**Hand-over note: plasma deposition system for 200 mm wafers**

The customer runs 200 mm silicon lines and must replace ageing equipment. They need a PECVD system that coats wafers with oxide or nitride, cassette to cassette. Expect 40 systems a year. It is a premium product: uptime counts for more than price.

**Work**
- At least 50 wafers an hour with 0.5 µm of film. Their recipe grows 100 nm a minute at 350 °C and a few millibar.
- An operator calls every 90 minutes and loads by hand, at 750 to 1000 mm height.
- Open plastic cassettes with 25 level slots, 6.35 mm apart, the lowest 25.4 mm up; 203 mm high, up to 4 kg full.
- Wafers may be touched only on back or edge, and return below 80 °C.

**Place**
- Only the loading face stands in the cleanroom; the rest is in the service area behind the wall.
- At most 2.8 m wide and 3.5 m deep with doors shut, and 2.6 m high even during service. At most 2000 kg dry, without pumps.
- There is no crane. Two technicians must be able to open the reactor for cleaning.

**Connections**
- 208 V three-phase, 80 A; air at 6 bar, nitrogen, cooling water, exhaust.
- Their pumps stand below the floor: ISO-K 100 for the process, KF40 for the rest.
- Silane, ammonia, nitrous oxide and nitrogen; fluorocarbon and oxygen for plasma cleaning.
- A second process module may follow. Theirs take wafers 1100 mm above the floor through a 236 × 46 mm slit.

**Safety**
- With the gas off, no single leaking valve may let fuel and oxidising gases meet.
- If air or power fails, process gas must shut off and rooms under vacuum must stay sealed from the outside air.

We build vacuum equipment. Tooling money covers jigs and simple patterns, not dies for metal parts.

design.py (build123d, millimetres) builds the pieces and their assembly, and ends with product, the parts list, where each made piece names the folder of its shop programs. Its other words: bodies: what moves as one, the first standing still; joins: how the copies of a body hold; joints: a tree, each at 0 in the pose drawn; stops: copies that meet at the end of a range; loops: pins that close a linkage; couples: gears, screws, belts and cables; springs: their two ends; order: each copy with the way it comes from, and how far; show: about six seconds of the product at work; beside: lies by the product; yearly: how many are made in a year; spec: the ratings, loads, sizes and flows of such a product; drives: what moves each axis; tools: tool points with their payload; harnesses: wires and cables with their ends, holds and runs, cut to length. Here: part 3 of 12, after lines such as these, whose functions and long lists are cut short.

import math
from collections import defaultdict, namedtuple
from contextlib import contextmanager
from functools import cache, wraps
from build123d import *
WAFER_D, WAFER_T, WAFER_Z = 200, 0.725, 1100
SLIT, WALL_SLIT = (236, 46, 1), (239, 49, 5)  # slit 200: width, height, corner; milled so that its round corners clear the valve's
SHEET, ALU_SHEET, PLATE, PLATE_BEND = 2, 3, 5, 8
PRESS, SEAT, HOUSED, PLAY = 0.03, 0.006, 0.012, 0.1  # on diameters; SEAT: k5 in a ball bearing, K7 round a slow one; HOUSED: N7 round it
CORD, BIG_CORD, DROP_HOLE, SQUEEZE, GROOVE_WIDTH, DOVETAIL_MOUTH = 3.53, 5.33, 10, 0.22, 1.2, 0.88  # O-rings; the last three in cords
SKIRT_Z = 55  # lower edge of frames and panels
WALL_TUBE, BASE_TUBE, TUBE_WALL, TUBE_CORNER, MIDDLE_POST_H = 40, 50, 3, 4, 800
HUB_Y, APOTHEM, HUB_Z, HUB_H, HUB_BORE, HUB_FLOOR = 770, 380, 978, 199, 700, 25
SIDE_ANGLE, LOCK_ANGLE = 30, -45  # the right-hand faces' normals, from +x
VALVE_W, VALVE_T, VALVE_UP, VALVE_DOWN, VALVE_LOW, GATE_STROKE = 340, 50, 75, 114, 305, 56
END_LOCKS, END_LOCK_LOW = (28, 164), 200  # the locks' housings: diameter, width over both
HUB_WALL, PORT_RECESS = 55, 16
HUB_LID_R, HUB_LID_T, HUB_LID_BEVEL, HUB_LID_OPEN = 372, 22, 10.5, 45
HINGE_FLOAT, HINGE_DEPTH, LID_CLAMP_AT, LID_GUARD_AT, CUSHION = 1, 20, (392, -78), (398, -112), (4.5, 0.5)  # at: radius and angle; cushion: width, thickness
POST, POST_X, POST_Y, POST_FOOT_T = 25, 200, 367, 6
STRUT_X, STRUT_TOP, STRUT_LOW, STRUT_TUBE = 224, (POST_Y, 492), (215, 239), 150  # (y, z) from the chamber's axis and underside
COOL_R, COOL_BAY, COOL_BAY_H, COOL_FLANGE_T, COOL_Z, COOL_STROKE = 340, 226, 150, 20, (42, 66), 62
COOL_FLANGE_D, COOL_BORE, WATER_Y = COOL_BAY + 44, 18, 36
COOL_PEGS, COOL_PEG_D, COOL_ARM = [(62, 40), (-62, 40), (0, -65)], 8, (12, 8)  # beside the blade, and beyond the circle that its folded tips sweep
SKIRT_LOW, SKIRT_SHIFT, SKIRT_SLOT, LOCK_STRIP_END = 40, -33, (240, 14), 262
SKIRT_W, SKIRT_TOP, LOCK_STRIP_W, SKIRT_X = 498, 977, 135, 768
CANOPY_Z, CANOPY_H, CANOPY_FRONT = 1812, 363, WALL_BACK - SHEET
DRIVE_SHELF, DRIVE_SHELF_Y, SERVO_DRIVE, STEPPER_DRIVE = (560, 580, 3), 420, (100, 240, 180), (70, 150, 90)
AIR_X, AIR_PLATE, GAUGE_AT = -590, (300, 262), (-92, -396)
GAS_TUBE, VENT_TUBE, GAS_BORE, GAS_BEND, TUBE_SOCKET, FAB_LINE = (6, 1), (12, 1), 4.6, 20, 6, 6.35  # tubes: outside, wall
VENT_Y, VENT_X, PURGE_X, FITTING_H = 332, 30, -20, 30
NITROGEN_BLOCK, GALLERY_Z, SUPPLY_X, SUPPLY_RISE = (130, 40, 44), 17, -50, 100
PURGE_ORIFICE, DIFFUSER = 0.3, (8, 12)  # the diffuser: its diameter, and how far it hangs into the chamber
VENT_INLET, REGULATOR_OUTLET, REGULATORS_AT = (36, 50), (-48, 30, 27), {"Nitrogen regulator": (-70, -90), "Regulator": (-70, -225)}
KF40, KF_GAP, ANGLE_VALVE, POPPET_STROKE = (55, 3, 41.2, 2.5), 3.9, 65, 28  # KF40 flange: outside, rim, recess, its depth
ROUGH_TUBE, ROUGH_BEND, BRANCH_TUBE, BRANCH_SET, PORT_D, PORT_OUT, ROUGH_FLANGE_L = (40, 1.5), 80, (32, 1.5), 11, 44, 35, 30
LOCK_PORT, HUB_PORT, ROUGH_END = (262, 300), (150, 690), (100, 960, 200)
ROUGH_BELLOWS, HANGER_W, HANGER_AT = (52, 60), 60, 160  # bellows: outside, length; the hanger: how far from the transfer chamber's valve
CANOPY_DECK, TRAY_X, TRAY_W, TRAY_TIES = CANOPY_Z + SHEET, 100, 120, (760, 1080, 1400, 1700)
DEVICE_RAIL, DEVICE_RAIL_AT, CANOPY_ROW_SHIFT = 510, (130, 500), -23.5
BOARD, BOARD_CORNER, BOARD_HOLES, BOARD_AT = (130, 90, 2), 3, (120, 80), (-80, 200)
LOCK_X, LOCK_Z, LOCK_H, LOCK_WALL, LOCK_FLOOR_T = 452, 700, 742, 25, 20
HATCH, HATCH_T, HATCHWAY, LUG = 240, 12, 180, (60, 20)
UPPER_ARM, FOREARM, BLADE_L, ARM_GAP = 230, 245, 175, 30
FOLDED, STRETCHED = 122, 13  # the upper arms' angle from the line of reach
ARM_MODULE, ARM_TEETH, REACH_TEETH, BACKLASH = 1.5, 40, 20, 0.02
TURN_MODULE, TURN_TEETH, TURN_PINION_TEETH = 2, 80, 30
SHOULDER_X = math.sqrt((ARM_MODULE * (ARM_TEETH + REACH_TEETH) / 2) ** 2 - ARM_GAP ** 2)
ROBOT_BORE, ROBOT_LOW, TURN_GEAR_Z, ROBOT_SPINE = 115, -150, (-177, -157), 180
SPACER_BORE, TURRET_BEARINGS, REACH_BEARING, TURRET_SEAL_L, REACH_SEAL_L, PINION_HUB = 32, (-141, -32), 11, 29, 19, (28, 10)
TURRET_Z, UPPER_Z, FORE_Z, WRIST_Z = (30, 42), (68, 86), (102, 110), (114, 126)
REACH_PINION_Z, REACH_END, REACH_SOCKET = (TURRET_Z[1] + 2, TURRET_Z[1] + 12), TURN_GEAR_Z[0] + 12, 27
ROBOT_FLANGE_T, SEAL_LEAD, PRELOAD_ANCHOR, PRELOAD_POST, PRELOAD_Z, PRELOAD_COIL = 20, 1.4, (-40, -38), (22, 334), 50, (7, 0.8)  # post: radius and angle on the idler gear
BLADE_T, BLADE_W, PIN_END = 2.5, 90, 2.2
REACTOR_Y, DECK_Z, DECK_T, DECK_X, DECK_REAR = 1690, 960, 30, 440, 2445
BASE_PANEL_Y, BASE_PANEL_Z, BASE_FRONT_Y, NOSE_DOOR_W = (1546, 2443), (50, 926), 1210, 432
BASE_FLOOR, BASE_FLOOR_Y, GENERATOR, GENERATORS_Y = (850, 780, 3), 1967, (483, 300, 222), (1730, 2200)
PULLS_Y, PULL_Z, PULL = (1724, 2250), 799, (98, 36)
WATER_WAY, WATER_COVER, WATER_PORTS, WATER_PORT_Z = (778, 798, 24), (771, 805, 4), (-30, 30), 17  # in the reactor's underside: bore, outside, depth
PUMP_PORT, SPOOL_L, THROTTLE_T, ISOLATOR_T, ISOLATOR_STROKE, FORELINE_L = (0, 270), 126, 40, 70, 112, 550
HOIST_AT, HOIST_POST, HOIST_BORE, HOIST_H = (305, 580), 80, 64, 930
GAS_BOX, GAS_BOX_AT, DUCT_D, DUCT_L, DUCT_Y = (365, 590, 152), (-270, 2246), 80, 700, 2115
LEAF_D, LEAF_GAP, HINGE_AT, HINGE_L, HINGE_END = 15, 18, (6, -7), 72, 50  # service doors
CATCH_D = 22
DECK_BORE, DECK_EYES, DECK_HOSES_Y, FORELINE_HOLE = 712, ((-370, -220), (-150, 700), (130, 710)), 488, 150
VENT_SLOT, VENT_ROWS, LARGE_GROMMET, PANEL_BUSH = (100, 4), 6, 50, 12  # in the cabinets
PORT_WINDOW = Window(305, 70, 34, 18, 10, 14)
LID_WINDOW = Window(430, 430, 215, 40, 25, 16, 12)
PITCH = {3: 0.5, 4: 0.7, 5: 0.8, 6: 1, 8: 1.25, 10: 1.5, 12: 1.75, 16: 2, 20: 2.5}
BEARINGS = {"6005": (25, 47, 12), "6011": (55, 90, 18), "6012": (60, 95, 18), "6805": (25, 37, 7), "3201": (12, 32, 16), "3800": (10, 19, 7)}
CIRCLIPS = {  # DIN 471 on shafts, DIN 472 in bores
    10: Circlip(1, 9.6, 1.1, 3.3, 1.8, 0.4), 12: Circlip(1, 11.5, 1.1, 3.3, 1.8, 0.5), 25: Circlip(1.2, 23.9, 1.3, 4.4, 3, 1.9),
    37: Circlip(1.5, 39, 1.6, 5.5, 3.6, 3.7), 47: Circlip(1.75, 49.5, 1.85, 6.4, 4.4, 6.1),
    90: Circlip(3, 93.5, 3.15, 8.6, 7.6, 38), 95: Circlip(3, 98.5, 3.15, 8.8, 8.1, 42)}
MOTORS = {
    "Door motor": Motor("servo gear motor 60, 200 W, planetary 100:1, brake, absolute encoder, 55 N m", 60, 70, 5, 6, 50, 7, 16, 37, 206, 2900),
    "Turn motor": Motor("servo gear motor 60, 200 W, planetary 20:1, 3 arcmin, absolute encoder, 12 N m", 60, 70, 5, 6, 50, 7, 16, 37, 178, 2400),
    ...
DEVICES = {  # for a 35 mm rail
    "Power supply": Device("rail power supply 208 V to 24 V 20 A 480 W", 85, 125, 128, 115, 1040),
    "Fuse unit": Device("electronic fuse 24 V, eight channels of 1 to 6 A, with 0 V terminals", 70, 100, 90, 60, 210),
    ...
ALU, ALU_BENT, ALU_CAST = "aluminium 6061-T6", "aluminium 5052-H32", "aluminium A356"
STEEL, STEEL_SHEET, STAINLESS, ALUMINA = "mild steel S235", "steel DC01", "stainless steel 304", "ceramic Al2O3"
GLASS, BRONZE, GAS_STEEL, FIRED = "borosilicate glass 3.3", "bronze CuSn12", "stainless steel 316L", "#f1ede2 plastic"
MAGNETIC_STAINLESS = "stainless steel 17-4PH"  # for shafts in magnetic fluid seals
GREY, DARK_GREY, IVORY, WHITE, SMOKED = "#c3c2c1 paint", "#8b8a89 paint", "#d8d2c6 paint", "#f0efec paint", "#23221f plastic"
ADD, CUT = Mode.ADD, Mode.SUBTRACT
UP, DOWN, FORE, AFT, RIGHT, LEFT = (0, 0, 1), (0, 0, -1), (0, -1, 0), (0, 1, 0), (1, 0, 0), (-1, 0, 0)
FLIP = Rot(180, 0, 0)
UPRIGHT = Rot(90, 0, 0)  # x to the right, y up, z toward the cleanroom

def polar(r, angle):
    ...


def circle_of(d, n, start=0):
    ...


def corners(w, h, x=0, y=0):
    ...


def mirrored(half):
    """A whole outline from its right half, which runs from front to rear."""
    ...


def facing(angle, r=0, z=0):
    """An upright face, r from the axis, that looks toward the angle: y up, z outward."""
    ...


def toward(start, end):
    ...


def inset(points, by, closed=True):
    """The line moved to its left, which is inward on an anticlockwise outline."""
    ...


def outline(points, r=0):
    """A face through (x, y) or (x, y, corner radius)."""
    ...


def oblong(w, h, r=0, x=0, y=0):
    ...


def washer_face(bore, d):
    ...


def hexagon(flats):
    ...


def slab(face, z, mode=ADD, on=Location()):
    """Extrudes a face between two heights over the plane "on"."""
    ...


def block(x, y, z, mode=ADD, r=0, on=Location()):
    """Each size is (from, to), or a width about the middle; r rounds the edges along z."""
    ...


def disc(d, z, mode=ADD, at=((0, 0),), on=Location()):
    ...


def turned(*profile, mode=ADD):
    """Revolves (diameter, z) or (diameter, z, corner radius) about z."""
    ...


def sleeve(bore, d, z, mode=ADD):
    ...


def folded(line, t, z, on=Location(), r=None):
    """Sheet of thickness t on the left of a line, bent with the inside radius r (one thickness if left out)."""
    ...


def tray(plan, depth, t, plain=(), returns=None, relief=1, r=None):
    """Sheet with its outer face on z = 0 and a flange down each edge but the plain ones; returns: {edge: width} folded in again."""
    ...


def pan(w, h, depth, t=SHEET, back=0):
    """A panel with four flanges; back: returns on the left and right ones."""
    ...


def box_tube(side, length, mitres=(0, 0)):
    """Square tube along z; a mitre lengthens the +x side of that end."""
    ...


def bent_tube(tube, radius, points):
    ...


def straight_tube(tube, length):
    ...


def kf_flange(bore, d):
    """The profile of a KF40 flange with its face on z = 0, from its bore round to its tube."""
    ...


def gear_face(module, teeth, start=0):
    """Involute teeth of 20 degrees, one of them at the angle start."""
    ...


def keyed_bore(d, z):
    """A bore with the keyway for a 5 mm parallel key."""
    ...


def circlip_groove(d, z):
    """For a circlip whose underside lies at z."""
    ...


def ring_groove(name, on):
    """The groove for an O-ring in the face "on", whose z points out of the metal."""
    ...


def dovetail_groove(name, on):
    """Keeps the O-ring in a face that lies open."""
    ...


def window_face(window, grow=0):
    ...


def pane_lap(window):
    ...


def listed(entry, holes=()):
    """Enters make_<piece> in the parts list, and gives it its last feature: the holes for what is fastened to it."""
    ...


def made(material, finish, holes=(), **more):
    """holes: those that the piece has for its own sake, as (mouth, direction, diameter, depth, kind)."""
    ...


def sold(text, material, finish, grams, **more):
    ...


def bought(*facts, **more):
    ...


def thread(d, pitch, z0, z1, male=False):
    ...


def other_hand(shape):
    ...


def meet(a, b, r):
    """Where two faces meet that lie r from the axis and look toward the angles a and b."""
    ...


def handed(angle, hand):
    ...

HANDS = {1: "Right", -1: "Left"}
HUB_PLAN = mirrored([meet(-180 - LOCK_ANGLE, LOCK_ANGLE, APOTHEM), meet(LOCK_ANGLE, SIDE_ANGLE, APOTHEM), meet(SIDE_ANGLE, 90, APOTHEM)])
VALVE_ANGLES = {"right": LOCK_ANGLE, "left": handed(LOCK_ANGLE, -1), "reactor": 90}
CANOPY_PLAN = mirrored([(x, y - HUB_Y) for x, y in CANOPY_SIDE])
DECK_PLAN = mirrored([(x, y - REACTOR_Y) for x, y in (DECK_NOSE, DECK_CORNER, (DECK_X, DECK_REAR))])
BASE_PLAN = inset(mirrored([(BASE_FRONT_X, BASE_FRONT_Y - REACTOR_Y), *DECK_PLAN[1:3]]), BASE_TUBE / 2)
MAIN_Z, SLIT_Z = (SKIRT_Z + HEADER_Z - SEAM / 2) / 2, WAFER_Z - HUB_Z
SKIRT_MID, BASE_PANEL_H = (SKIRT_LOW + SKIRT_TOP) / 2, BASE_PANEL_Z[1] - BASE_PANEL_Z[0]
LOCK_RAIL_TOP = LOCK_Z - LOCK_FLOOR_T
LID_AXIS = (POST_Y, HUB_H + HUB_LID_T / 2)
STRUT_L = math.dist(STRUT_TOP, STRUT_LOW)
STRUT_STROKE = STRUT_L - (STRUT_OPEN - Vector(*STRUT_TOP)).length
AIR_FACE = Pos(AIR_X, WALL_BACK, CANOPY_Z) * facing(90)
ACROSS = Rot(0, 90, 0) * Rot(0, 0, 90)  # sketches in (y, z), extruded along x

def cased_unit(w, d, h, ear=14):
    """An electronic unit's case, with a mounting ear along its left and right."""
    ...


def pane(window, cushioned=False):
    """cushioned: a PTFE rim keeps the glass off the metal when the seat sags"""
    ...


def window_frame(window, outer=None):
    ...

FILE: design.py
@bought("stepper drive, three axes, 24 V 100 W", "aluminium", "black paint", 700)
def make_stepper_drive():
    with BuildPart() as p:
        cased_unit(*STEPPER_DRIVE)
    return p.part


def hub_skirt():
    high = SKIRT_TOP - SKIRT_LOW
    with BuildPart() as p:
        tray(corners(SKIRT_W, high, SKIRT_SHIFT), 18, SHEET, plain=(0, 2))
        block(SKIRT_SLOT[0], (high / 2 - SKIRT_SLOT[1], high), (-SHEET, 0), CUT)
    return p.part


@made(STEEL_SHEET, IVORY)
def make_right_hub_skirt():
    return hub_skirt()


@made(STEEL_SHEET, IVORY)
def make_left_hub_skirt():
    return other_hand(hub_skirt())


def hub_cavity(turn=24):
    """Round, with a flat at each valve for the heads of its screws; the round begins so many degrees from the valve."""
    r, flat, angles, plan = HUB_BORE / 2, APOTHEM - HUB_WALL, sorted(VALVE_ANGLES.values()), []
    half = math.degrees(math.atan2(r - polar(flat, turn)[0], polar(flat, turn)[1]))
    for a, b in zip(angles, [*angles[1:], angles[0] + 360]):
        plan += [(*meet(a, a + 2 * half, flat), 33), (*meet(a + turn, b - turn, r), r), (*meet(b - 2 * half, b, flat), 33)]
    return plan


@made(ALU, "aluminium")
def make_transfer_chamber():
    with BuildPart() as p:
        slab(outline(HUB_PLAN, 6), (0, HUB_H))
        slab(outline(hub_cavity()), (HUB_FLOOR, HUB_H), CUT)
        disc(ROBOT_BORE, (0, HUB_FLOOR), CUT)
        ring_groove("Large ring", FLIP)
        disc(PORT_D, (0, HUB_FLOOR), CUT, [(HUB_PORT[0], HUB_PORT[1] - HUB_Y)])
        disc(COOL_BAY, (0, COOL_BAY_H), CUT, [(0, -COOL_R)])  # milled from below
        dovetail_groove("Transfer ring", Pos(0, 0, HUB_H))
        for angle in VALVE_ANGLES.values():
            slab(oblong(*WALL_SLIT), (-70, 0), CUT, facing(angle, APOTHEM, SLIT_Z))
            ring_groove("Slit ring", facing(angle, APOTHEM, SLIT_Z))
        for hand in HANDS:  # spare ports, shut by windows
            port = facing(handed(SIDE_ANGLE, hand), APOTHEM - PORT_RECESS, SLIT_Z)
            slab(oblong(*WALL_SLIT), (-60, 0), CUT, port)
            slab(port_face(1), (0, PORT_RECESS), CUT, port)
            ring_groove("Port ring", port)
    return p.part


def port_face(grow=0):
    return oblong(PORT_WINDOW.w + 2 * (PORT_WINDOW.border + grow), PORT_WINDOW.h + 2 * (PORT_WINDOW.border + grow), 10 + grow)


@made(GLASS, SMOKED)
def make_port_pane():
    return pane(PORT_WINDOW)


@made(ALU, "aluminium")
def make_port_window_frame():
    return window_frame(PORT_WINDOW, port_face())


SLIT_VALVE = "slit valve 46 x 236 with air cylinder and two sprung end locks, which keep it sealed against 1 bar either way without air, 75 over the slit"


@bought(SLIT_VALVE, "aluminium", "aluminium", 7200)
def make_slit_valve_body():
    """slit 200 on both faces; y up, z through the slit. The locks' bolts drop in behind the shut gate's rod, and only the opening air draws them."""
    with BuildPart() as p:
        block(VALVE_W, (-VALVE_DOWN, VALVE_UP), (0, VALVE_T))
        block(VALVE_W - 30, (-VALVE_DOWN - 14, 0), (0, VALVE_T))
        block(0.6 * SLIT[0], (-VALVE_LOW, 0), (2, VALVE_T - 2))
        disc(*END_LOCKS, at=[(-END_LOCK_LOW, VALVE_T / 2)], on=ACROSS)
        block(SLIT[0] + 20.4, (-SLIT[1] / 2 - 8 - GATE_STROKE, SLIT[1] / 2 + 8), (12.3, VALVE_T - 12.3), CUT)
        slab(oblong(*SLIT), (0, VALVE_T), CUT)
    return p.part


@bought(SLIT_VALVE, "aluminium", "aluminium", 1111)
def make_slit_valve_gate():
    with BuildPart() as p:
        block(SLIT[0] + 20, SLIT[1] + 16, (12.5, VALVE_T - 12.5), r=6)
    return p.part


LID_TAB = POST_X - 21
HINGE_FACES = [Pos(0, LID_AXIS[0]) * facing(90 - 90 * h, LID_TAB, HUB_LID_T / 2) for h in HANDS]


def hinge_slot():
    return oblong(10, 10 + HINGE_FLOAT, 4.5, 0, -HINGE_FLOAT / 2)


@made(ALU, "aluminium")
def make_transfer_lid():
    """Its hinge pins lie in slots, so that it floats level on the O-ring until the air presses it home."""
    ledge = HUB_LID_T - LID_WINDOW.sunk
    shoulder, tab, (nx, ny) = POST_Y - 37, LID_TAB, polar(1, SIDE_ANGLE)
    with BuildPart() as p:
        slab(outline(mirrored([(HUB_LID_R, -HUB_LID_R, HUB_LID_R), (*meet(0, SIDE_ANGLE, HUB_LID_R), HUB_LID_R), ((HUB_LID_R - shoulder * ny) / nx, shoulder, 10),
                               (tab, shoulder, 4), (tab, POST_Y + HUB_LID_T / 2, 0)])), (0, HUB_LID_T))
        chamfer(p.edges().filter_by(Axis.X).group_by(Axis.Y)[-1], HUB_LID_BEVEL)
        slab(window_face(LID_WINDOW), (0, HUB_LID_T), CUT)
        slab(window_face(LID_WINDOW, pane_lap(LID_WINDOW) + 0.5), (ledge - CUSHION[1], HUB_LID_T), CUT)
        ring_groove("Lid pane ring", Pos(0, 0, ledge))
        for face in HINGE_FACES:
            slab(hinge_slot(), (-HINGE_DEPTH, 0), CUT, face)
    return p.part


@bought("toughened borosilicate sight glass disc 462 x 25, ground and polished, with PTFE cushion gasket 0.5", GLASS, SMOKED, 9350)
def make_lid_pane():
    return pane(LID_WINDOW, cushioned=True)


LID_CLAMP = "swing clamp with cam lever, stud M8, clamping height 22 to 24, 1 kN"


@bought(LID_CLAMP, STAINLESS, "stainless", 110, threads=thread(8, 1.25, -14, 0, True))
def make_lid_clamp_post():
    with BuildPart() as p:
        turned((0, -14), (8, -14), (8, 0), (25, 0), (25, HUB_LID_T - PLAY), (12, HUB_LID_T - PLAY), (12, HUB_LID_T + 14), (18, HUB_LID_T + 14), (18, HUB_LID_T + 22, 1), (0, HUB_LID_T + 22))
    return p.part

@bought(LID_CLAMP, STAINLESS, "stainless", 160)
def make_lid_clamp_arm():
    """Holds the lid on its O-ring against the gas springs, so that pumping can begin"""
    low = HUB_LID_T
    with BuildPart() as p:
        slab(outline([(-14, low), (38, low), (38, low + 8), (16, low + 14), (-14, low + 14)]), 22, on=UPRIGHT)
        slab(outline([(-12, low + 4), (-12, low + 14), (-55, low + 40, 3), (-60, low + 33, 3)]), 12, on=UPRIGHT)
        disc(12 + PLAY, (low, low + 14), CUT)
    return p.part


@bought("plunger safety switch with stud M8 and socket M8, 2 NC, 24 V", "PBT-GF30 V0", "black plastic", 55, threads=thread(8, 1.25, -12, 0, True))
def make_transfer_lid_switch():
    """The shut lid's edge presses its plunger"""
    with BuildPart() as p:
        disc(8, (-12, 0))
        block(30, 24, (0, 45), r=2)
        with Locations((LID_GUARD_AT[0] - HUB_LID_R - 4, 0, HUB_LID_T / 2)):
            Sphere(4)
        disc(7, (0, LID_GUARD_AT[0] - HUB_LID_R - 4), at=[(0, HUB_LID_T / 2)], on=ACROSS)
    return p.part


@bought("laser distance sensor with vacuum window, O-ring stud M12, socket M8, 24 V", "stainless steel 304", "stainless", 90, threads=thread(12, 1.75, -10, 0, True))
def make_wafer_sensor():
    """Sees the cassette in a lock, or the wafer on the blade"""
    with BuildPart() as p:
        turned((0, -10), (12, -10), (12, 0), (18, 0), (18, 45, 1), (0, 45))
        slab(hexagon(22), (0, 8))
    return p.part


@made(ALU, "aluminium")
def make_lid_window_frame():
    return window_frame(LID_WINDOW)


@bought("bow handle 120, screwed from the front", "stainless steel 304", "stainless", 110)
def make_lid_handle():
    with BuildPart() as p:
        with BuildLine(Plane.XZ) as bow:
            FilletPolyline((-60, 2), (-60, 42), (60, 42), (60, 2), radius=14)
        with BuildSketch(Plane((-60, 0, 2))):
            Circle(4)
        sweep(path=bow.line)
        for side in (-1, 1):
            block((side * 53, side * 82), 14, (0, 4), r=5)
    return p.part


@made(STEEL, IVORY)
def make_canopy_post():
    with BuildPart() as p:
        block(POST, POST, (0, CANOPY_Z - HUB_Z - HUB_H))
    return p.part


@made(STEEL, IVORY)
def make_post_foot():
    with BuildPart() as p:
        block(38, (-33, -POST / 2), (0, POST_FOOT_T), r=3)
    return p.part


def headed_pin(*steps):
    """Down from under its head: (diameter, length) in turn."""
    profile, z = [(0, 3), (steps[0][0] + 6, 3, 1), (steps[0][0] + 6, 0)], 0
    for d, length in steps:
        lead_in = 1 if profile[-1][0] - d < 0.5 else 0
        profile += [(d, z - lead_in), (d, z - length)]
        z -= length
    with BuildPart() as p:
        turned(*profile[:-1], (d, z + 0.6), (d - 1.2, z), (0, z))
    return p.part


@made(STAINLESS, "stainless")
def make_lid_pin():
    return headed_pin((10 + PRESS, POST), (10 - PLAY, 28.4))


@made(STAINLESS, "stainless")
def make_strut_pin():
    return headed_pin((9.9, 23), (8 + PRESS, 12))


@made(ALU, "aluminium")
def make_strut_lug():
    with BuildPart() as p:
        block(15, 44, (0, 28), r=2)
    return p.part


STRUT = "traction gas spring 8/18, stroke 118, 270 N"  # 325 N drawn out: the pair gives 75 N m against the open lid's 68, and 94 against the shut one's 97


@bought(STRUT, "steel", "stainless", 170)
def make_gas_spring_tube():
    with BuildPart() as p:
        disc(18, (12, STRUT_TUBE))
        disc(10, (0, 12))
        disc(17, 22.8, on=ACROSS)
        disc(10, 22.8, CUT, on=ACROSS)
        disc(15, (14, 24 + STRUT_STROKE), CUT)
        disc(8 + PLAY, (14, STRUT_TUBE), CUT)
    return p.part


@bought(STRUT, "steel", "chrome", 80)
def make_gas_spring_rod():
    with BuildPart() as p:
        disc(15 - PLAY, (14 + STRUT_STROKE, 24 + STRUT_STROKE))
        disc(8, (14 + STRUT_STROKE, STRUT_L))
        disc(17, 22.8, at=[(0, STRUT_L)], on=ACROSS)
        disc(10, 22.8, CUT, [(0, STRUT_L)], ACROSS)
    return p.part


@bought("capacitance gauge KF16, 10 mbar, with its centring ring and bulkhead clamp, 24 V", "stainless steel 304", "stainless", 480)
def make_gauge():
    with BuildPart() as p:
        turned((16, -2), (17, -2), (17, 0), (50, 0), (50, 9), (20, 9), (20, 44), (55, 44), (55, 105), (50, 105), (50, 160, 3), (0, 160), (0, 30), (16, 30))
    return p.part


def gas_elbow(on, out, up):
    """Leaves a unit along the x of "on", and turns to its z, where a ferrule grips the tube."""
    block((0, out + 7), 14, 14, on=on)
    slab(Pos(out, 0) * outline(circle_of(16, 6)), (0, up), on=on)
    disc(GAS_TUBE[0], (up - 2 * TUBE_SOCKET, up), CUT, [(out, 0)], on)
    disc(GAS_BORE, (-3, up), CUT, [(out, 0)], on)
    disc(4, (0, out), CUT, on=on * Rot(0, 90, 0))


@bought("air-operated diaphragm vent valve with diffuser, O-ring stud M12", "stainless steel 316L", "stainless", 260, threads=thread(12, 1.75, -10, 0, True))
def make_vent_valve():
    with BuildPart() as p:
        turned((4.6, -10), (12, -10), (12, 0), (22, 0), (22, 40), (34, 40), (34, 78, 2), (0, 78), (0, 14), (4.6, 14))
        block(28, 28, (16, 34))
        gas_elbow(Pos(0, 0, 25) * Rot(0, 0, -90), VENT_INLET[0], VENT_INLET[1] - 25)
    return p.part


@bought("convection vacuum gauge with differential atmosphere switch (2 mbar under the room's pressure), O-ring stud M12, 24 V 2 W", "stainless steel 304", "stainless", 190, threads=thread(12, 1.75, -10, 0, True))
def make_lock_gauge():
    with BuildPart() as p:
        turned((6, -10), (12, -10), (12, 0), (22, 0), (22, 22), (42, 22), (42, 72, 3), (0, 72), (0, 14), (6, 14))
    return p.part


@made(STEEL_SHEET, GREY)
def make_air_plate():
    with BuildPart() as p:
        folded([(0, -AIR_PLATE[1]), (0, 0), (-30, 0)], SHEET, AIR_PLATE[0], Rot(0, -90, 0))
    return p.part


@bought("valve island, ten twin 3/2 valves that vent at rest, twenty inputs, CAN, 24 V 1 W each", "aluminium", "black plastic", 900)
def make_valve_island():
    with BuildPart() as p:
        block(90, 140, (0, 22), r=2)
        extrude([Pos(0, 11 * (k - 4.5), 22) * oblong(78, 10) for k in range(10)], amount=34, dir=(0, 0, 1))
    return p.part


def regulator_case():
    block(70, 53, (0, 53), r=4)
    disc(38, (-78, 0), at=[(0, REGULATOR_OUTLET[2])], on=UPRIGHT)
    disc(40, (53, 72))


@bought("air filter regulator G1/4 with gauge, plug nipple and a soft-start dump valve 24 V 2 W, 0.5 to 8 bar", "aluminium", "aluminium", 560)
def make_regulator():
    with BuildPart() as p:
        regulator_case()
        block(30, (-62, -20), (8, 45), r=3)  # the dump valve's coil
        disc(12, (-62, 0), at=[(0, REGULATOR_OUTLET[2])], on=ACROSS)  # takes the fab's air hose
        disc(7, (-62, -30), CUT, [(0, REGULATOR_OUTLET[2])], ACROSS)
    return p.part


@bought("nitrogen regulator with gauge and filter, 0.2 to 4 bar, weld end 6.35 in", GAS_STEEL, "stainless", 900)
def make_nitrogen_regulator():
    x, up, z = REGULATOR_OUTLET
    with BuildPart() as p:
        regulator_case()
        gas_elbow(Pos(0, 0, z) * Rot(-90, 0, 180), -x, up)
        disc(FAB_LINE, (0, 65), at=[(0, z)], on=ACROSS)  # the fab's line is welded on here
        disc(GAS_BORE, (20, 65), CUT, [(0, z)], ACROSS)
    return p.part


VENT_FOOT = HUB_Z + HUB_H + FITTING_H - 2 * TUBE_SOCKET
SUPPLY_FOOT = (AIR_FACE * Pos(*REGULATORS_AT["Nitrogen regulator"]) * Pos(*REGULATOR_OUTLET) * Pos(0, -2 * TUBE_SOCKET)).position
SUPPLY_RUN = Vector(SUPPLY_X, VENT_Y, CANOPY_DECK + NITROGEN_BLOCK[2] - TUBE_SOCKET) - SUPPLY_FOOT
SUPPLY_SPAN, SUPPLY_TOP = math.hypot(SUPPLY_RUN.X, SUPPLY_RUN.Y), CANOPY_DECK + SUPPLY_RISE - SUPPLY_FOOT.Z
SUPPLY_PATH = [(0, 0, 0), (0, 0, SUPPLY_TOP), (SUPPLY_SPAN, 0, SUPPLY_TOP), (SUPPLY_SPAN, 0, SUPPLY_RUN.Z)]
LOCK_VENT_PATH = [(NITROGEN_BLOCK[0] / 2 - TUBE_SOCKET, 0, GALLERY_Z), (LOCK_X, 0, GALLERY_Z), (LOCK_X, 0, LOCK_Z + LOCK_H + HATCH_T + VENT_INLET[1] - 2 * TUBE_SOCKET - CANOPY_DECK)]


def nitrogen_passages():
    """A gallery from end to end, fed from above; under each valve a seat, and a socket for its line."""
    half, top, socket = NITROGEN_BLOCK[0] / 2, NITROGEN_BLOCK[2], GAS_TUBE[0] + PLAY
    holes = [((-half, 0, GALLERY_Z), RIGHT, GAS_BORE, 2 * half), ((-half, 0, GALLERY_Z), RIGHT, socket, TUBE_SOCKET), ((half, 0, GALLERY_Z), LEFT, socket, TUBE_SOCKET),
             ((SUPPLY_X, 0, top), DOWN, socket, TUBE_SOCKET), ((SUPPLY_X, 0, top), DOWN, 4, top - GALLERY_Z)]
    for x, d in ((VENT_X, VENT_TUBE[0] + PLAY), (PURGE_X, socket)):
        holes += [((x, 0, top), DOWN, 16, 20, "tapped"), ((x, 0, top), DOWN, 14, top - GALLERY_Z + 3), ((x, 0, 0), UP, d, TUBE_SOCKET), ((x, 0, 0), UP, GAS_BORE, GALLERY_Z)]
    return holes


@made(GAS_STEEL, "stainless", nitrogen_passages())
def make_nitrogen_block():
    with BuildPart() as p:
        block(*NITROGEN_BLOCK[:2], (0, NITROGEN_BLOCK[2]))
    return p.part


@bought("air-operated diaphragm valve bonnet M16, shut by its spring", GAS_STEEL, "stainless", 210, threads=thread(16, 2, -16, 0, True))
def make_block_valve():
    seat = GALLERY_Z - 3 - NITROGEN_BLOCK[2]
    with BuildPart() as p:
        turned((0, seat), (8, seat), (8, -16), (16, -16), (16, 0), (26, 0), (26, 12), (34, 12), (34, 50, 2), (0, 50))
    return p.part


def tube_fitting(d, stud):
    with BuildPart() as p:
        disc(stud, (-10, 0))
        slab(outline(circle_of(stud + 9, 6)), (0, FITTING_H))
        disc(d, (FITTING_H - 2 * TUBE_SOCKET, FITTING_H), CUT)
        disc(0.7 * d, (-10, FITTING_H), CUT)
    return p.part


@bought("ferrule fitting for tube 12, O-ring stud M16", GAS_STEEL, "stainless", 80, threads=thread(16, 2, -10, 0, True))
def make_vent_fitting():
    return tube_fitting(VENT_TUBE[0], 16)


@bought(f"ferrule fitting for tube 6 with orifice {PURGE_ORIFICE} and sintered diffuser, O-ring stud M10", GAS_STEEL, "stainless", 60, threads=thread(10, 1.5, -10, 0, True))
def make_purge_fitting():
    """The choked orifice passes 0.7 standard litres a minute for each bar absolute; they seep out through the porous tip."""
    tip, plate = COOL_BAY_H - HUB_H - DIFFUSER[1], (0, 1)
    with BuildPart() as p:
        add(tube_fitting(GAS_TUBE[0], 10))
        disc(DIFFUSER[0], (tip, -10))
        disc(5, (tip + 1.5, -10), CUT)
        disc(GAS_TUBE[0], plate)
        disc(PURGE_ORIFICE, plate, CUT)
    return p.part


@bought("relief valve for vacuum chambers, bore 15, opens at 5 mbar, O-ring stud M20", "stainless steel 304", "stainless", 180, threads=thread(20, 2.5, -14, 0, True))
def make_relief_valve():
    """Should the vent stay open, it passes the whole feed at 10 mbar; vacuum holds its disc on the seat"""
    with BuildPart() as p:
        turned((0, -14), (20, -14), (20, 0), (27, 0), (27, 14), (40, 14), (40, 42, 3), (0, 42))
        slab(hexagon(30), (0, 10))
        disc(15, (-14, 20), CUT)
        disc(32, (22, 38), CUT)
        for on in (ACROSS, UPRIGHT):
            disc(12, 44, CUT, [(0, 30)], on)
    return p.part


@made(GAS_STEEL, "stainless")
def make_nitrogen_feed():
    return bent_tube(GAS_TUBE, GAS_BEND, SUPPLY_PATH)


@made(GAS_STEEL, "stainless")
def make_lock_vent_tube():
    return bent_tube(GAS_TUBE, GAS_BEND, LOCK_VENT_PATH)


@made(GAS_STEEL, "stainless")
def make_vent_line():
    return straight_tube(VENT_TUBE, CANOPY_DECK + TUBE_SOCKET - VENT_FOOT)


@made(GAS_STEEL, "stainless")
def make_purge_line():
    return straight_tube(GAS_TUBE, CANOPY_DECK + TUBE_SOCKET - VENT_FOOT)


@made(ALU, "aluminium")
def make_roughing_port():
    """KF40 flange on a stub, welded into a chamber's floor from inside."""
    top = PORT_OUT + LOCK_FLOOR_T
    with BuildPart() as p:
        turned(*kf_flange(37, PORT_D - PLAY), (PORT_D - PLAY, top - 1), (PORT_D - 2, top), (37, top))
    return p.part


@made(STAINLESS, "stainless")
def make_roughing_flange():
    """KF40 flange for the line to the pump under the floor."""
    d, bore = ROUGH_TUBE[0], ROUGH_TUBE[0] - 2 * ROUGH_TUBE[1]
    with BuildPart() as p:
        turned(*kf_flange(bore, d), (d, ROUGH_FLANGE_L), (bore, ROUGH_FLANGE_L))
    return p.part


@bought("centering ring KF40, stainless with FKM O-ring", STAINLESS, "stainless", 11)
def make_centering_ring():
    with BuildPart() as p:
        sleeve(39, 41, 8)
        sleeve(39, 53, KF_GAP)
    return p.part


FLANGE_CLAMP = "KF clamp KF32/40, two jaws and wing nut"


def clamp_jaw():
    half = lambda d: KF_GAP / 2 + KF40[1] + (KF40[0] - d) / 2 * math.tan(math.radians(15))
    disc(70, 16)
    block(96, 18, 16, r=4)
    turned((0, -9), (47, -9), (47, -half(47)), (59, -half(59)), (59, half(59)), (47, half(47)), (47, 9), (0, 9), mode=CUT)
    block(100, (-0.5, 40), 16, CUT)


@bought(FLANGE_CLAMP, "aluminium", "aluminium", 35)
def make_clamp_jaw():
    with BuildPart() as p:
        clamp_jaw()
    return p.part


@bought(FLANGE_CLAMP, "aluminium", "aluminium", 45)
def make_flange_clamp():
    with BuildPart() as p:
        clamp_jaw()
        disc(6, (-0.5, 1), at=[(-41, 0), (41, 0)], on=UPRIGHT)
        disc(11, (1, 26), at=[(42, 0)], on=UPRIGHT)
        block((40.5, 43.5), (-30, -18), 26)
    return p.part


ROUGHING_VALVE = "vacuum angle valve KF40 to weld end 40, soft start, opened by its air cylinder"


@bought(ROUGHING_VALVE, STAINLESS, "stainless", 900)
def make_roughing_valve_body():
    """A spring shuts it while both pilots are vented; the first opens a small bypass, the second the poppet. Its bonnet comes off with the poppet, in place."""
    with BuildPart() as p:
        turned(*kf_flange(38, PORT_D), (PORT_D, 30), (64, 30), (64, 190, 4), (0, 190), (0, 40), (38, 40))
        disc(ROUGH_TUBE[0], (0, ANGLE_VALVE), at=[(0, ANGLE_VALVE)], on=ACROSS)
        disc(ROUGH_TUBE[0] - 2 * ROUGH_TUBE[1], (0, ANGLE_VALVE), CUT, [(0, ANGLE_VALVE)], ACROSS)
        turned((0, 34), (58, 34), (58, 100), (12 + PLAY, 100), (12 + PLAY, 129), (50, 129), (50, 140 + POPPET_STROKE), (0, 140 + POPPET_STROKE), mode=CUT)
    return p.part


@bought(ROUGHING_VALVE, STAINLESS, "stainless", 200)
def make_roughing_valve_poppet():
    with BuildPart() as p:
        turned((0, 34), (46, 34), (46, 41), (12, 41), (12, 130), (50 - PLAY, 130), (50 - PLAY, 140), (0, 140))
    return p.part


VALVE_DROP = PORT_OUT + KF_GAP + ANGLE_VALVE
DROP_FRAME = toward(HUB_PORT, ROUGH_END[:2])
DROP_REACH = math.dist(HUB_PORT, ROUGH_END[:2])
DROP_PATH = [(ANGLE_VALVE + ROUGH_BELLOWS[1], 0, 0), (DROP_REACH, 0, 0), (DROP_REACH, 0, ROUGH_END[2] + ROUGH_FLANGE_L - HUB_Z + VALVE_DROP)]


@bought("formed vacuum bellows DN40, 60 long, weld ends 40 x 1.5, wall 0.15", GAS_STEEL, "stainless", 60)
def make_roughing_bellows():
    """Lets its valve find the chamber's port."""
    d, length = ROUGH_BELLOWS
    with BuildPart() as p:
        add(straight_tube(ROUGH_TUBE, length))
        for z in range(10, length - 9, 4):
            sleeve(ROUGH_TUBE[0] - 1, d, (z - 1, z + 1))
    return p.part


HANGER_H = PORT_OUT + KF_GAP + ANGLE_VALVE - ROUGH_TUBE[0] / 2


@made(STAINLESS, "stainless")
def make_pipe_hanger():
    """Welded on the roughing line; it gives the line's weight and the bellows' pull to the transfer chamber"""
    with BuildPart() as p:
        folded([(45, 0), (-PLATE / 2, 0), (-PLATE / 2, -HANGER_H)], PLATE, HANGER_W, ACROSS, PLATE_BEND)
    return p.part


@made(STAINLESS, "stainless")
def make_roughing_cross_tube():
    return straight_tube(ROUGH_TUBE, 2 * (LOCK_PORT[0] - ANGLE_VALVE - ROUGH_BELLOWS[1]))


@made(STAINLESS, "stainless")
def make_roughing_branch():
    return straight_tube(BRANCH_TUBE, ROUGH_END[1] - LOCK_PORT[1] - 2 * BRANCH_SET)


@made(STAINLESS, "stainless")
def make_roughing_drop():
    return bent_tube(ROUGH_TUBE, ROUGH_BEND, DROP_PATH)


@made(STEEL_SHEET, GREY)
def make_cable_tray():
    """Stands between the bearers; each pair of slots takes a cable tie"""
    with BuildPart() as p:
        folded([(TRAY_W / 2, -20), (TRAY_W / 2, 0), (-TRAY_W / 2, 0), (-TRAY_W / 2, -20)], SHEET, (0, CANOPY_Z - LOCK_RAIL_TOP))
        for x in (-43, -27, -8, 8, 27, 43):
            for z in TRAY_TIES:
                slab(oblong(4, 10, 1, x, z - LOCK_RAIL_TOP), (0, SHEET), CUT, UPRIGHT)
    return p.part


@bought(f"top hat rail 35 x 7.5, {DEVICE_RAIL} long", "zinc steel", "zinc steel", 175)
def make_device_rail():
    """EN 60715, 35 x 7.5."""
    with BuildPart() as p:
        slab(outline(mirrored([(13.5, 0), (13.5, 6.5), (17.5, 6.5), (17.5, 7.5), (12.5, 7.5), (12.5, 1)])), DEVICE_RAIL, on=ACROSS)
    return p.part


def rail_foot(w):
    slab(outline(mirrored([(17.5, 2), (16.8, 5.5), (16.8, 6.5), (17.5, 6.5), (17.5, 7.5)])), w, CUT, ACROSS)


@cache
def make_device(name):
    """On a rail that lies along x on z = 0; its terminals look toward +y and -y."""
    unit = DEVICES[name]
    with BuildPart() as p:
        slab(outline(mirrored([(unit.h / 2, 2), (unit.h / 2, unit.shoulder + 7.5), (22.5, unit.shoulder + 7.5), (22.5, unit.d + 7.5)])), unit.w, on=ACROSS)
        rail_foot(unit.w)
    return p.part


@made("FR4", "green plastic")
def make_controller_board():
    """Reads sensors and gauges, lights the lamps, and commands drives and valves over CAN"""
    with BuildPart() as p:
        block(*BOARD[:2], (0, BOARD[2]), r=BOARD_CORNER)
        disc(3.2, (0, BOARD[2]), CUT, corners(*BOARD_HOLES))
    return p.part


def canopy_tray():
    with BuildPart() as p:
        tray(inset(CANOPY_PLAN, SHEET), 30, SHEET)
    return p.part


def shortened(line, by):
    ends = [Vector(*a) + (Vector(*b) - Vector(*a)).normalized() * by for a, b in (line[:2], line[:-3:-1])]
    return [(ends[0].X, ends[0].Y), *line[1:-1], (ends[1].X, ends[1].Y)]


@made(STEEL_SHEET, IVORY)
def make_canopy_floor():
    return canopy_tray()


@made(STEEL_SHEET, IVORY)
def make_canopy_roof():
    with BuildPart() as p:
        add(canopy_tray())
        for k in range(8):  # vents over the power supply
            slab(oblong(200, 6, 2, 0, DEVICE_RAIL_AT[1] - HUB_Y + 16 * (k - 3.5)), (-SHEET, 0), CUT)
    return p.part


@made(STEEL_SHEET, IVORY)
def make_canopy_side():
    with BuildPart() as p:
        folded(shortened([(x - CANOPY_PLAN[1][0], y - CANOPY_PLAN[1][1]) for x, y in CANOPY_PLAN[:3]], 2.5), SHEET, CANOPY_H)
    return p.part


@made(STEEL_SHEET, IVORY)
def make_canopy_back():
    with BuildPart() as p:
        block(2 * CANOPY_PLAN[2][0] - 3, CANOPY_H, (-SHEET, 0), r=1)
        block(50, (-120, 20), (-SHEET, 0), CUT, r=3)
    return p.part


@made(ALU_BENT, "aluminium")
def make_connector_plate():
    with BuildPart() as p:
        block(84, 170, (0, ALU_SHEET), r=4)
    return p.part


def water_passage():
    """Gun-drilled across the flange, with a spot face and an M8 port at each end."""
    half = round(math.sqrt((COOL_FLANGE_D / 2) ** 2 - WATER_Y ** 2))
    holes = [((-half, WATER_Y, -13), RIGHT, 6, 2 * half)]
    for x, inward in ((1, LEFT), (-1, RIGHT)):
        holes += [((x * (half + 3), WATER_Y, -13), inward, 12, 6), ((x * (half - 3), WATER_Y, -13), inward, 8, 10, "tapped")]
    return holes


def spider_face(grow=0):
    """A hub with an arm to each peg."""
    width = COOL_ARM[0] + 2 * grow
    with BuildSketch(mode=Mode.PRIVATE) as plan:
        Circle(13 + grow)
        for peg in COOL_PEGS:
            SlotCenterPoint((peg[0] / 2, peg[1] / 2), peg, width)
    return plan.face()


def cooling_pedestal():
    with BuildPart() as p:
        turned((COOL_BORE, -COOL_FLANGE_T), (COOL_FLANGE_D, -COOL_FLANGE_T), (COOL_FLANGE_D, 0), (WAFER_D + 8, 0, 2), (WAFER_D + 8, COOL_Z[1]), (COOL_BORE, COOL_Z[1]))
    return p.part


@made(ALU, "aluminium", water_passage())
def make_cooling_flange():
    """wafer chuck 200: the wafer lies on the pedestal, under the arms' sweep, and gives its heat to the water in the flange."""
    with BuildPart() as p:
        add(cooling_pedestal())
        slab(spider_face(1.5), (COOL_Z[0] - 1, COOL_Z[1]), CUT)
        ring_groove("Cooling ring", Location())
        ring_groove("Small ring", Pos(0, 0, -COOL_FLANGE_T) * FLIP)
    return p.part


@made(ALU, "aluminium")
def make_cooling_spider():
    """Its three pegs take the wafer off the blade, which then folds and turns away under it."""
    with BuildPart() as p:
        slab(spider_face(), (0, COOL_ARM[1]))
        disc(COOL_PEG_D, (0, COOL_Z[1] - COOL_Z[0] - 1), at=COOL_PEGS)
    return p.part


# ---------------------------------------------------------------- pieces: robot
TURRET_SHOULDER, SPACER_Z = TURRET_BEARINGS[0] + BEARINGS["6011"][2], TURN_GEAR_Z[1] + BEARINGS["6805"][2]
TURRET_SEAL_Z, REACH_SEAL_Z = TURRET_BEARINGS[1] + BEARINGS["6012"][2], REACH_BEARING + BEARINGS["6805"][2]
ROBOT_CLIPS = {90: TURRET_BEARINGS[0] - CIRCLIPS[90].t, 95: TURRET_SEAL_Z + TURRET_SEAL_L, 37: REACH_SEAL_Z + REACH_SEAL_L, 25: TURN_GEAR_Z[1] - CIRCLIPS[25].t}


@made(ALU, "aluminium")
def make_robot_housing():
    """The lower bearing locates the turret. The air pushes the seal against the upper circlip."""
    lower, upper = 90 - HOUSED, 95 - HOUSED
    with BuildPart() as p:
        turned((upper, 24 - 2 * SEAL_LEAD), (97, 24), (ROBOT_BORE - 2, 24), (ROBOT_BORE - PLAY, 22), (ROBOT_BORE - PLAY, 0), (170, 0), (170, -ROBOT_FLANGE_T), (125, -ROBOT_FLANGE_T, 2), (125, ROBOT_LOW), (92, ROBOT_LOW), (lower, ROBOT_LOW + 1),
               (lower, TURRET_SHOULDER), (84, TURRET_SHOULDER), (84, TURRET_BEARINGS[1]), (upper, TURRET_BEARINGS[1]))
        for d in (90, 95):
            circlip_groove(d, ROBOT_CLIPS[d])
    return p.part


def seal_cartridge(shaft, d, length):
    """Its rim stands on the bearing's outer ring. The fluid seals on the shaft, which closes the magnet's circuit; an O-ring on each pole piece seals in the bore."""
    bore, rim, cord = shaft + 2 * PLAY, d - (d - shaft) / 4, 1.5
    root = d - 2 * (1 - SQUEEZE) * cord
    with BuildPart() as p:
        turned((bore, 1), (rim, 1), (rim, 0), (d + HOUSED, 0), (d + HOUSED, length), (bore, length))
        for z in (4, length - 5):
            sleeve(root, d + 1, (z - 1.1, z + 1.1), CUT)
            turned((root, z - 0.8), (d + HOUSED, z - 0.8, 0.5), (d + HOUSED, z + 0.8, 0.5), (root, z + 0.8))
    return p.part


@bought("magnetic fluid seal cartridge 60 x 95 x 29, with two FKM O-rings outside", "stainless steel 420", "stainless", 850)
def make_turret_seal():
    return seal_cartridge(60, 95, TURRET_SEAL_L)


@bought("magnetic fluid seal cartridge 25 x 37 x 19, with two FKM O-rings outside", "stainless steel 420", "stainless", 80)
def make_reach_seal():
    return seal_cartridge(25, 37, REACH_SEAL_L)


@made(MAGNETIC_STAINLESS, "stainless")
def make_turret():
    """One honed bore takes both of the reach shaft's bearings, and its seal."""
    (low, top), end, relief, seat = TURRET_Z, TURN_GEAR_Z[1], TURRET_BEARINGS[1], 37 - HOUSED
    with BuildPart() as p:
        turned((seat, top - SEAL_LEAD), (38, top), (120, top), (120, low), (60 + SEAT, low, 1), (60 + SEAT, relief), (59.5, relief - 2), (59.5, TURRET_SHOULDER), (55 + SEAT, TURRET_SHOULDER),
               (55 + SEAT, end + 1), (54, end), (38, end), (seat, end + 0.5))
        circlip_groove(37, ROBOT_CLIPS[37])
    return p.part


@made(STAINLESS, "stainless")
def make_bearing_spacer():
    """Between the outer rings in the turret; the turn gear and the circlip shut the stack in"""
    d, length = BEARINGS["6805"][1] - PLAY, REACH_BEARING - SPACER_Z
    with BuildPart() as p:
        turned((SPACER_BORE, 0), (d - 1, 0), (d, 0.5), (d, length - 0.5), (d - 1, length), (SPACER_BORE, length))
    return p.part


def spur_gear(module, teeth, width, bore, start=0):
    with BuildPart() as p:
        slab(gear_face(module, teeth, start), (0, width))
        disc(bore, (0, width), CUT)
    return p.part


@made("steel C45", "blackened steel")
def make_turn_gear():
    """Its hub centres it on the turret, and holds the lower bearing against the shoulder."""
    width, hub = TURN_GEAR_Z[1] - TURN_GEAR_Z[0], TURRET_BEARINGS[0] - TURN_GEAR_Z[0]
    with BuildPart() as p:
        add(spur_gear(TURN_MODULE, TURN_TEETH, width, MOTORS["Reach motor"].spigot))
        sleeve(55 + PLAY / 2, 64, (width, hub))
    return p.part


@listed(sold("anti-backlash spur gear, two halves sprung apart with 1 N m, module 2, 30 teeth, keyed bore 16", "steel C45", "blackened steel", 280),
        [((PINION_HUB[0] / 2, 0, PINION_HUB[1] / 2 - 2), LEFT, 5, 7, "tapped")])
def make_turn_pinion():
    (hub, high), top = PINION_HUB, TURN_GEAR_Z[1] - TURN_GEAR_Z[0]
    with BuildPart() as p:
        slab(gear_face(TURN_MODULE, TURN_PINION_TEETH, -90 + 180 / TURN_PINION_TEETH), (high - 2, top))
        disc(hub, (-2, top))
        keyed_bore(MOTORS["Turn motor"].shaft + 0.03, (-2, top))
    return p.part


@made(MAGNETIC_STAINLESS, "stainless")
def make_reach_shaft():
    """Its pinion turns the driven shoulder."""
    with BuildPart() as p:
        turned((0, REACH_END), (24, REACH_END), (25 + SEAT, REACH_END + 1), (25 + SEAT, REACH_PINION_Z[0]), (0, REACH_PINION_Z[0]))
        circlip_groove(25, ROBOT_CLIPS[25])
        slab(gear_face(ARM_MODULE, REACH_TEETH, PINION_START), REACH_PINION_Z)
        keyed_bore(MOTORS["Reach motor"].shaft, (REACH_END, REACH_END + REACH_SOCKET))
    return p.part


ARM_START = 90 / ARM_TEETH  # a quarter pitch off the arm, so that like gears mesh on mirrored arms
TO_PINION = 180 + math.degrees(math.atan2(ARM_GAP, SHOULDER_X))
PINION_START = TO_PINION + 180 + 180 / REACH_TEETH + (TO_PINION - FOLDED - ARM_START) * ARM_TEETH / REACH_TEETH


@made(BRONZE, "bronze")
def make_drive_gear():
    return spur_gear(ARM_MODULE, ARM_TEETH, 24, 27, ARM_START)


@made(STAINLESS, "stainless")
def make_idler_gear():
    return spur_gear(ARM_MODULE, ARM_TEETH, 12, 27, ARM_START)


@made(STAINLESS, "stainless")
def make_wrist_gear():
    return spur_gear(ARM_MODULE, ARM_TEETH, 3, 15, ARM_START)


PRELOAD_END = Vector(SHOULDER_X, -ARM_GAP) + Vector(*polar(PRELOAD_POST[0], PRELOAD_POST[1] - FOLDED))
PRELOAD_L = (PRELOAD_END - Vector(*PRELOAD_ANCHOR)).length


@bought("extension spring 0.8 x 7 with two eyes, free length 44, 0.36 N/mm", "stainless spring steel 301", "stainless", 3.5)
def make_preload_spring():
    """Pulls the idler gear back with 5 to 18 N, so that the reach gears always lie on the same flanks."""
    (d, wire), eye = PRELOAD_COIL, 2.05
    with BuildPart() as p:
        slab(washer_face(d - 2 * wire, d), (5, PRELOAD_L - 5), on=ACROSS)
        for x, inward in ((0, 1), (PRELOAD_L, -1)):
            slab(Pos(x, 0) * washer_face(2 * eye, 2 * (eye + wire)), wire)
            block((x, x + 6 * inward), (eye + 0.4, eye + 0.4 + wire), wire)
    return p.part


def link(length, width, high, bosses, seats):
    """bosses: diameters at x = 0 and x = length. seats: (x, bearing, its underside's z, bore of the lip over or under it)."""
    with BuildPart() as p:
        block((0, length), width, (0, high))
        for x, d in zip((0, length), bosses):
            disc(d, (0, high), at=[(x, 0)])
        fillet([e for e in p.edges().filter_by(Axis.Z) if abs(abs(e.center().Y) - width / 2) < 1e-3], 10)
        for x, size, z, lip in seats:
            disc(BEARINGS[size][1] - HOUSED, (z, z + BEARINGS[size][2]), CUT, [(x, 0)])
            disc(lip, (0, high), CUT, [(x, 0)])
    return p.part


@made(ALU, "aluminium")
def make_upper_arm():
    return link(UPPER_ARM, 28, UPPER_Z[1] - UPPER_Z[0], (56, 34), [(0, "3201", 0, 27)])


@made(ALU, "aluminium")
def make_forearm():
    return link(FOREARM, 26, FORE_Z[1] - FORE_Z[0], (34, 44), [(0, "3800", 0, 17), (FOREARM, "3800", 1, 17)])


def pivot_pin(bearing, shank, collar, between):
    """Pressed in under z = 0; the bearing stands on its collar, under a circlip."""
    d, _, width = BEARINGS[bearing]
    top = between + width + PIN_END
    with BuildPart() as p:
        turned((0, -shank), (d - 1, -shank), (d + PRESS, 0.6 - shank), (d + PRESS, 0), (collar, 0), (collar, between), (d + SEAT, between), (d + SEAT, top - 0.3), (d - 0.6, top), (0, top))
        circlip_groove(d, between + width)
    return p.part


@made(STAINLESS, "stainless")
def make_shoulder_pin():
    return pivot_pin("3201", 11, 16, UPPER_Z[0] - TURRET_Z[1])


@made(STAINLESS, "stainless")
def make_elbow_pin():
    return pivot_pin("3800", 16, 12.5, FORE_Z[0] - UPPER_Z[1])


@made(STAINLESS, "stainless")
def make_wrist_pin():
    return pivot_pin("3800", 11, 12.5, WRIST_Z[0] - FORE_Z[1])


@made(ALU, "aluminium")
def make_wrist():
    with BuildPart() as p:
        block((-16, 46), BLADE_W + 2, (0, WRIST_Z[1] - WRIST_Z[0]), r=6)
        block((16, 46), BLADE_W + 2, (SLIT_Z - BLADE_T - WRIST_Z[0], 20), CUT)
    return p.part


@made(ALUMINA, FIRED)
def make_blade():
    """End effector for wafer 200, 2.5 thick."""
    with BuildPart() as p:
        block((17, BLADE_L + 52), BLADE_W, (-BLADE_T, 0), r=6)
        block((BLADE_L - 40, BLADE_L + 100), 44, (-BLADE_T, 0), CUT, r=20)
    return p.part


@bought("silicon wafer 200 mm", "silicon", "#5d6470 plastic", 53, prop=True)
def make_wafer():
    with BuildPart() as p:
        disc(WAFER_D, (0, WAFER_T))
    return p.part

# ---------------------------------------------------------------- pieces: process module's base
def base_tube(k):
    """The mitred tube along edge k of the base's plan."""
    a, b, c, d = (Vector(*BASE_PLAN[(k + i) % len(BASE_PLAN)]) for i in (-1, 0, 1, 2))
    return box_tube(BASE_TUBE, (c - b).length, ((c - b).get_angle(d - c) / 2, (b - a).get_angle(c - b) / 2))


@made(STEEL, GREY)
def make_base_nose_tube():
    return base_tube(0)


@made(STEEL, GREY)
def make_base_side_tube():
    return base_tube(1)


@made(STEEL, GREY)
def make_base_rear_tube():
    return base_tube(2)


@made(STEEL, GREY)
def make_base_front_tube():
    return base_tube(5)


@made(STEEL, GREY)
def make_base_leg():
    return box_tube(BASE_TUBE, DECK_Z - DECK_T - SKIRT_Z - 2 * BASE_TUBE)


@made(STEEL_SHEET, GREY)
def make_base_floor():
    with BuildPart() as p:
        block(*BASE_FLOOR[:2], (0, BASE_FLOOR[2]), r=5)
        disc(FORELINE_HOLE, (0, BASE_FLOOR[2]), CUT, [(0, REACTOR_Y + PUMP_PORT[1] - BASE_FLOOR_Y)])
    return p.part


@made("aluminium tooling plate", "aluminium")
def make_deck():
    with BuildPart() as p:
        slab(outline(DECK_PLAN, 3), (-DECK_T, 0))
        disc(DECK_BORE, (-DECK_T, 0), CUT)
        disc(LARGE_GROMMET + 10, (-DECK_T, 0), CUT, [(GAS_BOX_AT[0] - GAS_BOX[2] / 2, GAS_BOX_AT[1] - REACTOR_Y)])
        disc(MOTORS["Hoist motor"].spigot, (-DECK_T, 0), CUT, [HOIST_AT])
        disc(40, (-DECK_T, 0), CUT, [(x, DECK_HOSES_Y) for x in WATER_PORTS])
        block(170, (-600, HUB_Y + APOTHEM + VALVE_T + 5 - REACTOR_Y), (-DECK_T, 0), CUT, r=12)  # passes the slit valve's actuator
    return p.part


@made(STEEL_SHEET, IVORY)
def make_base_panel():
    with BuildPart() as p:
        pan(BASE_PANEL_Y[1] - BASE_PANEL_Y[0], BASE_PANEL_H, LEAF_GAP)
        for side in (-1, 1):
            slab(oblong(PULL[0] - 6, PULL[1] - 6, 2, side * (PULLS_Y[1] - PULLS_Y[0]) / 2, PULL_Z - sum(BASE_PANEL_Z) / 2), (-SHEET, 0), CUT)
    return p.part


@bought("flush pull 98 x 36, snap-in", "ABS", "black plastic", 18)
def make_flush_pull():
    with BuildPart() as p:
        block(*PULL, (0, 2), r=3)
        block(PULL[0] - 6.2, PULL[1] - 6.2, (-15, 0), r=2)
        slab(outline(mirrored([(PULL[1] / 2 - 3.5, -7), (PULL[1] / 2 - 2.5, -SHEET)])), 30, on=ACROSS)
        block(PULL[0] - 10, PULL[1] - 10, (-13, 2), CUT, r=2)
    return p.part


@made(STEEL, GREY)
def make_panel_hanger():
    """Its tip stands in a hole of the panel's top flange"""
    with BuildPart() as p:
        slab(outline([(0, -30), (13, -30, 2), (13, 0), (9, 0), (9, 5), (5, 5), (5, 0), (0, 0)]), 4)
    return p.part


@bought("holding magnet 60 N with two-channel inductive safety switch, stud M4, with lead, 24 V", "steel", "zinc steel", 70, threads=thread(4, PITCH[4], -6, 0, True))
def make_magnet_catch():
    """Holds a door or panel of the process base, and senses its steel; its head turns on the stud, so that the lead points where it must"""
    with BuildPart() as p:
        disc(CATCH_D, (0, LEAF_GAP - SHEET))
        disc(4, (-6, 0))
    return p.part


def leaf(w, h, vents=()):
    """A service door, from the middle of its hinged edge; vents: the heights of its fields of slots."""
    with BuildPart() as p:
        tray(corners(w, h, w / 2), LEAF_D, SHEET)
        for y in (HINGE_END - h / 2, h / 2 - HINGE_END):
            block((0, HINGE_AT[0] + 8), (y - HINGE_L / 2 - 2, y + HINGE_L / 2 + 2), (-LEAF_D, 0), CUT)
        slots = [oblong(*VENT_SLOT, 1.5, w / 2 + side * (VENT_SLOT[0] / 2 + 10), y + 3 * VENT_SLOT[1] * k) for y in vents for side in (-1, 1) for k in range(VENT_ROWS)]
        if slots:
            extrude(slots, amount=SHEET, dir=DOWN, mode=CUT)
    return p.part
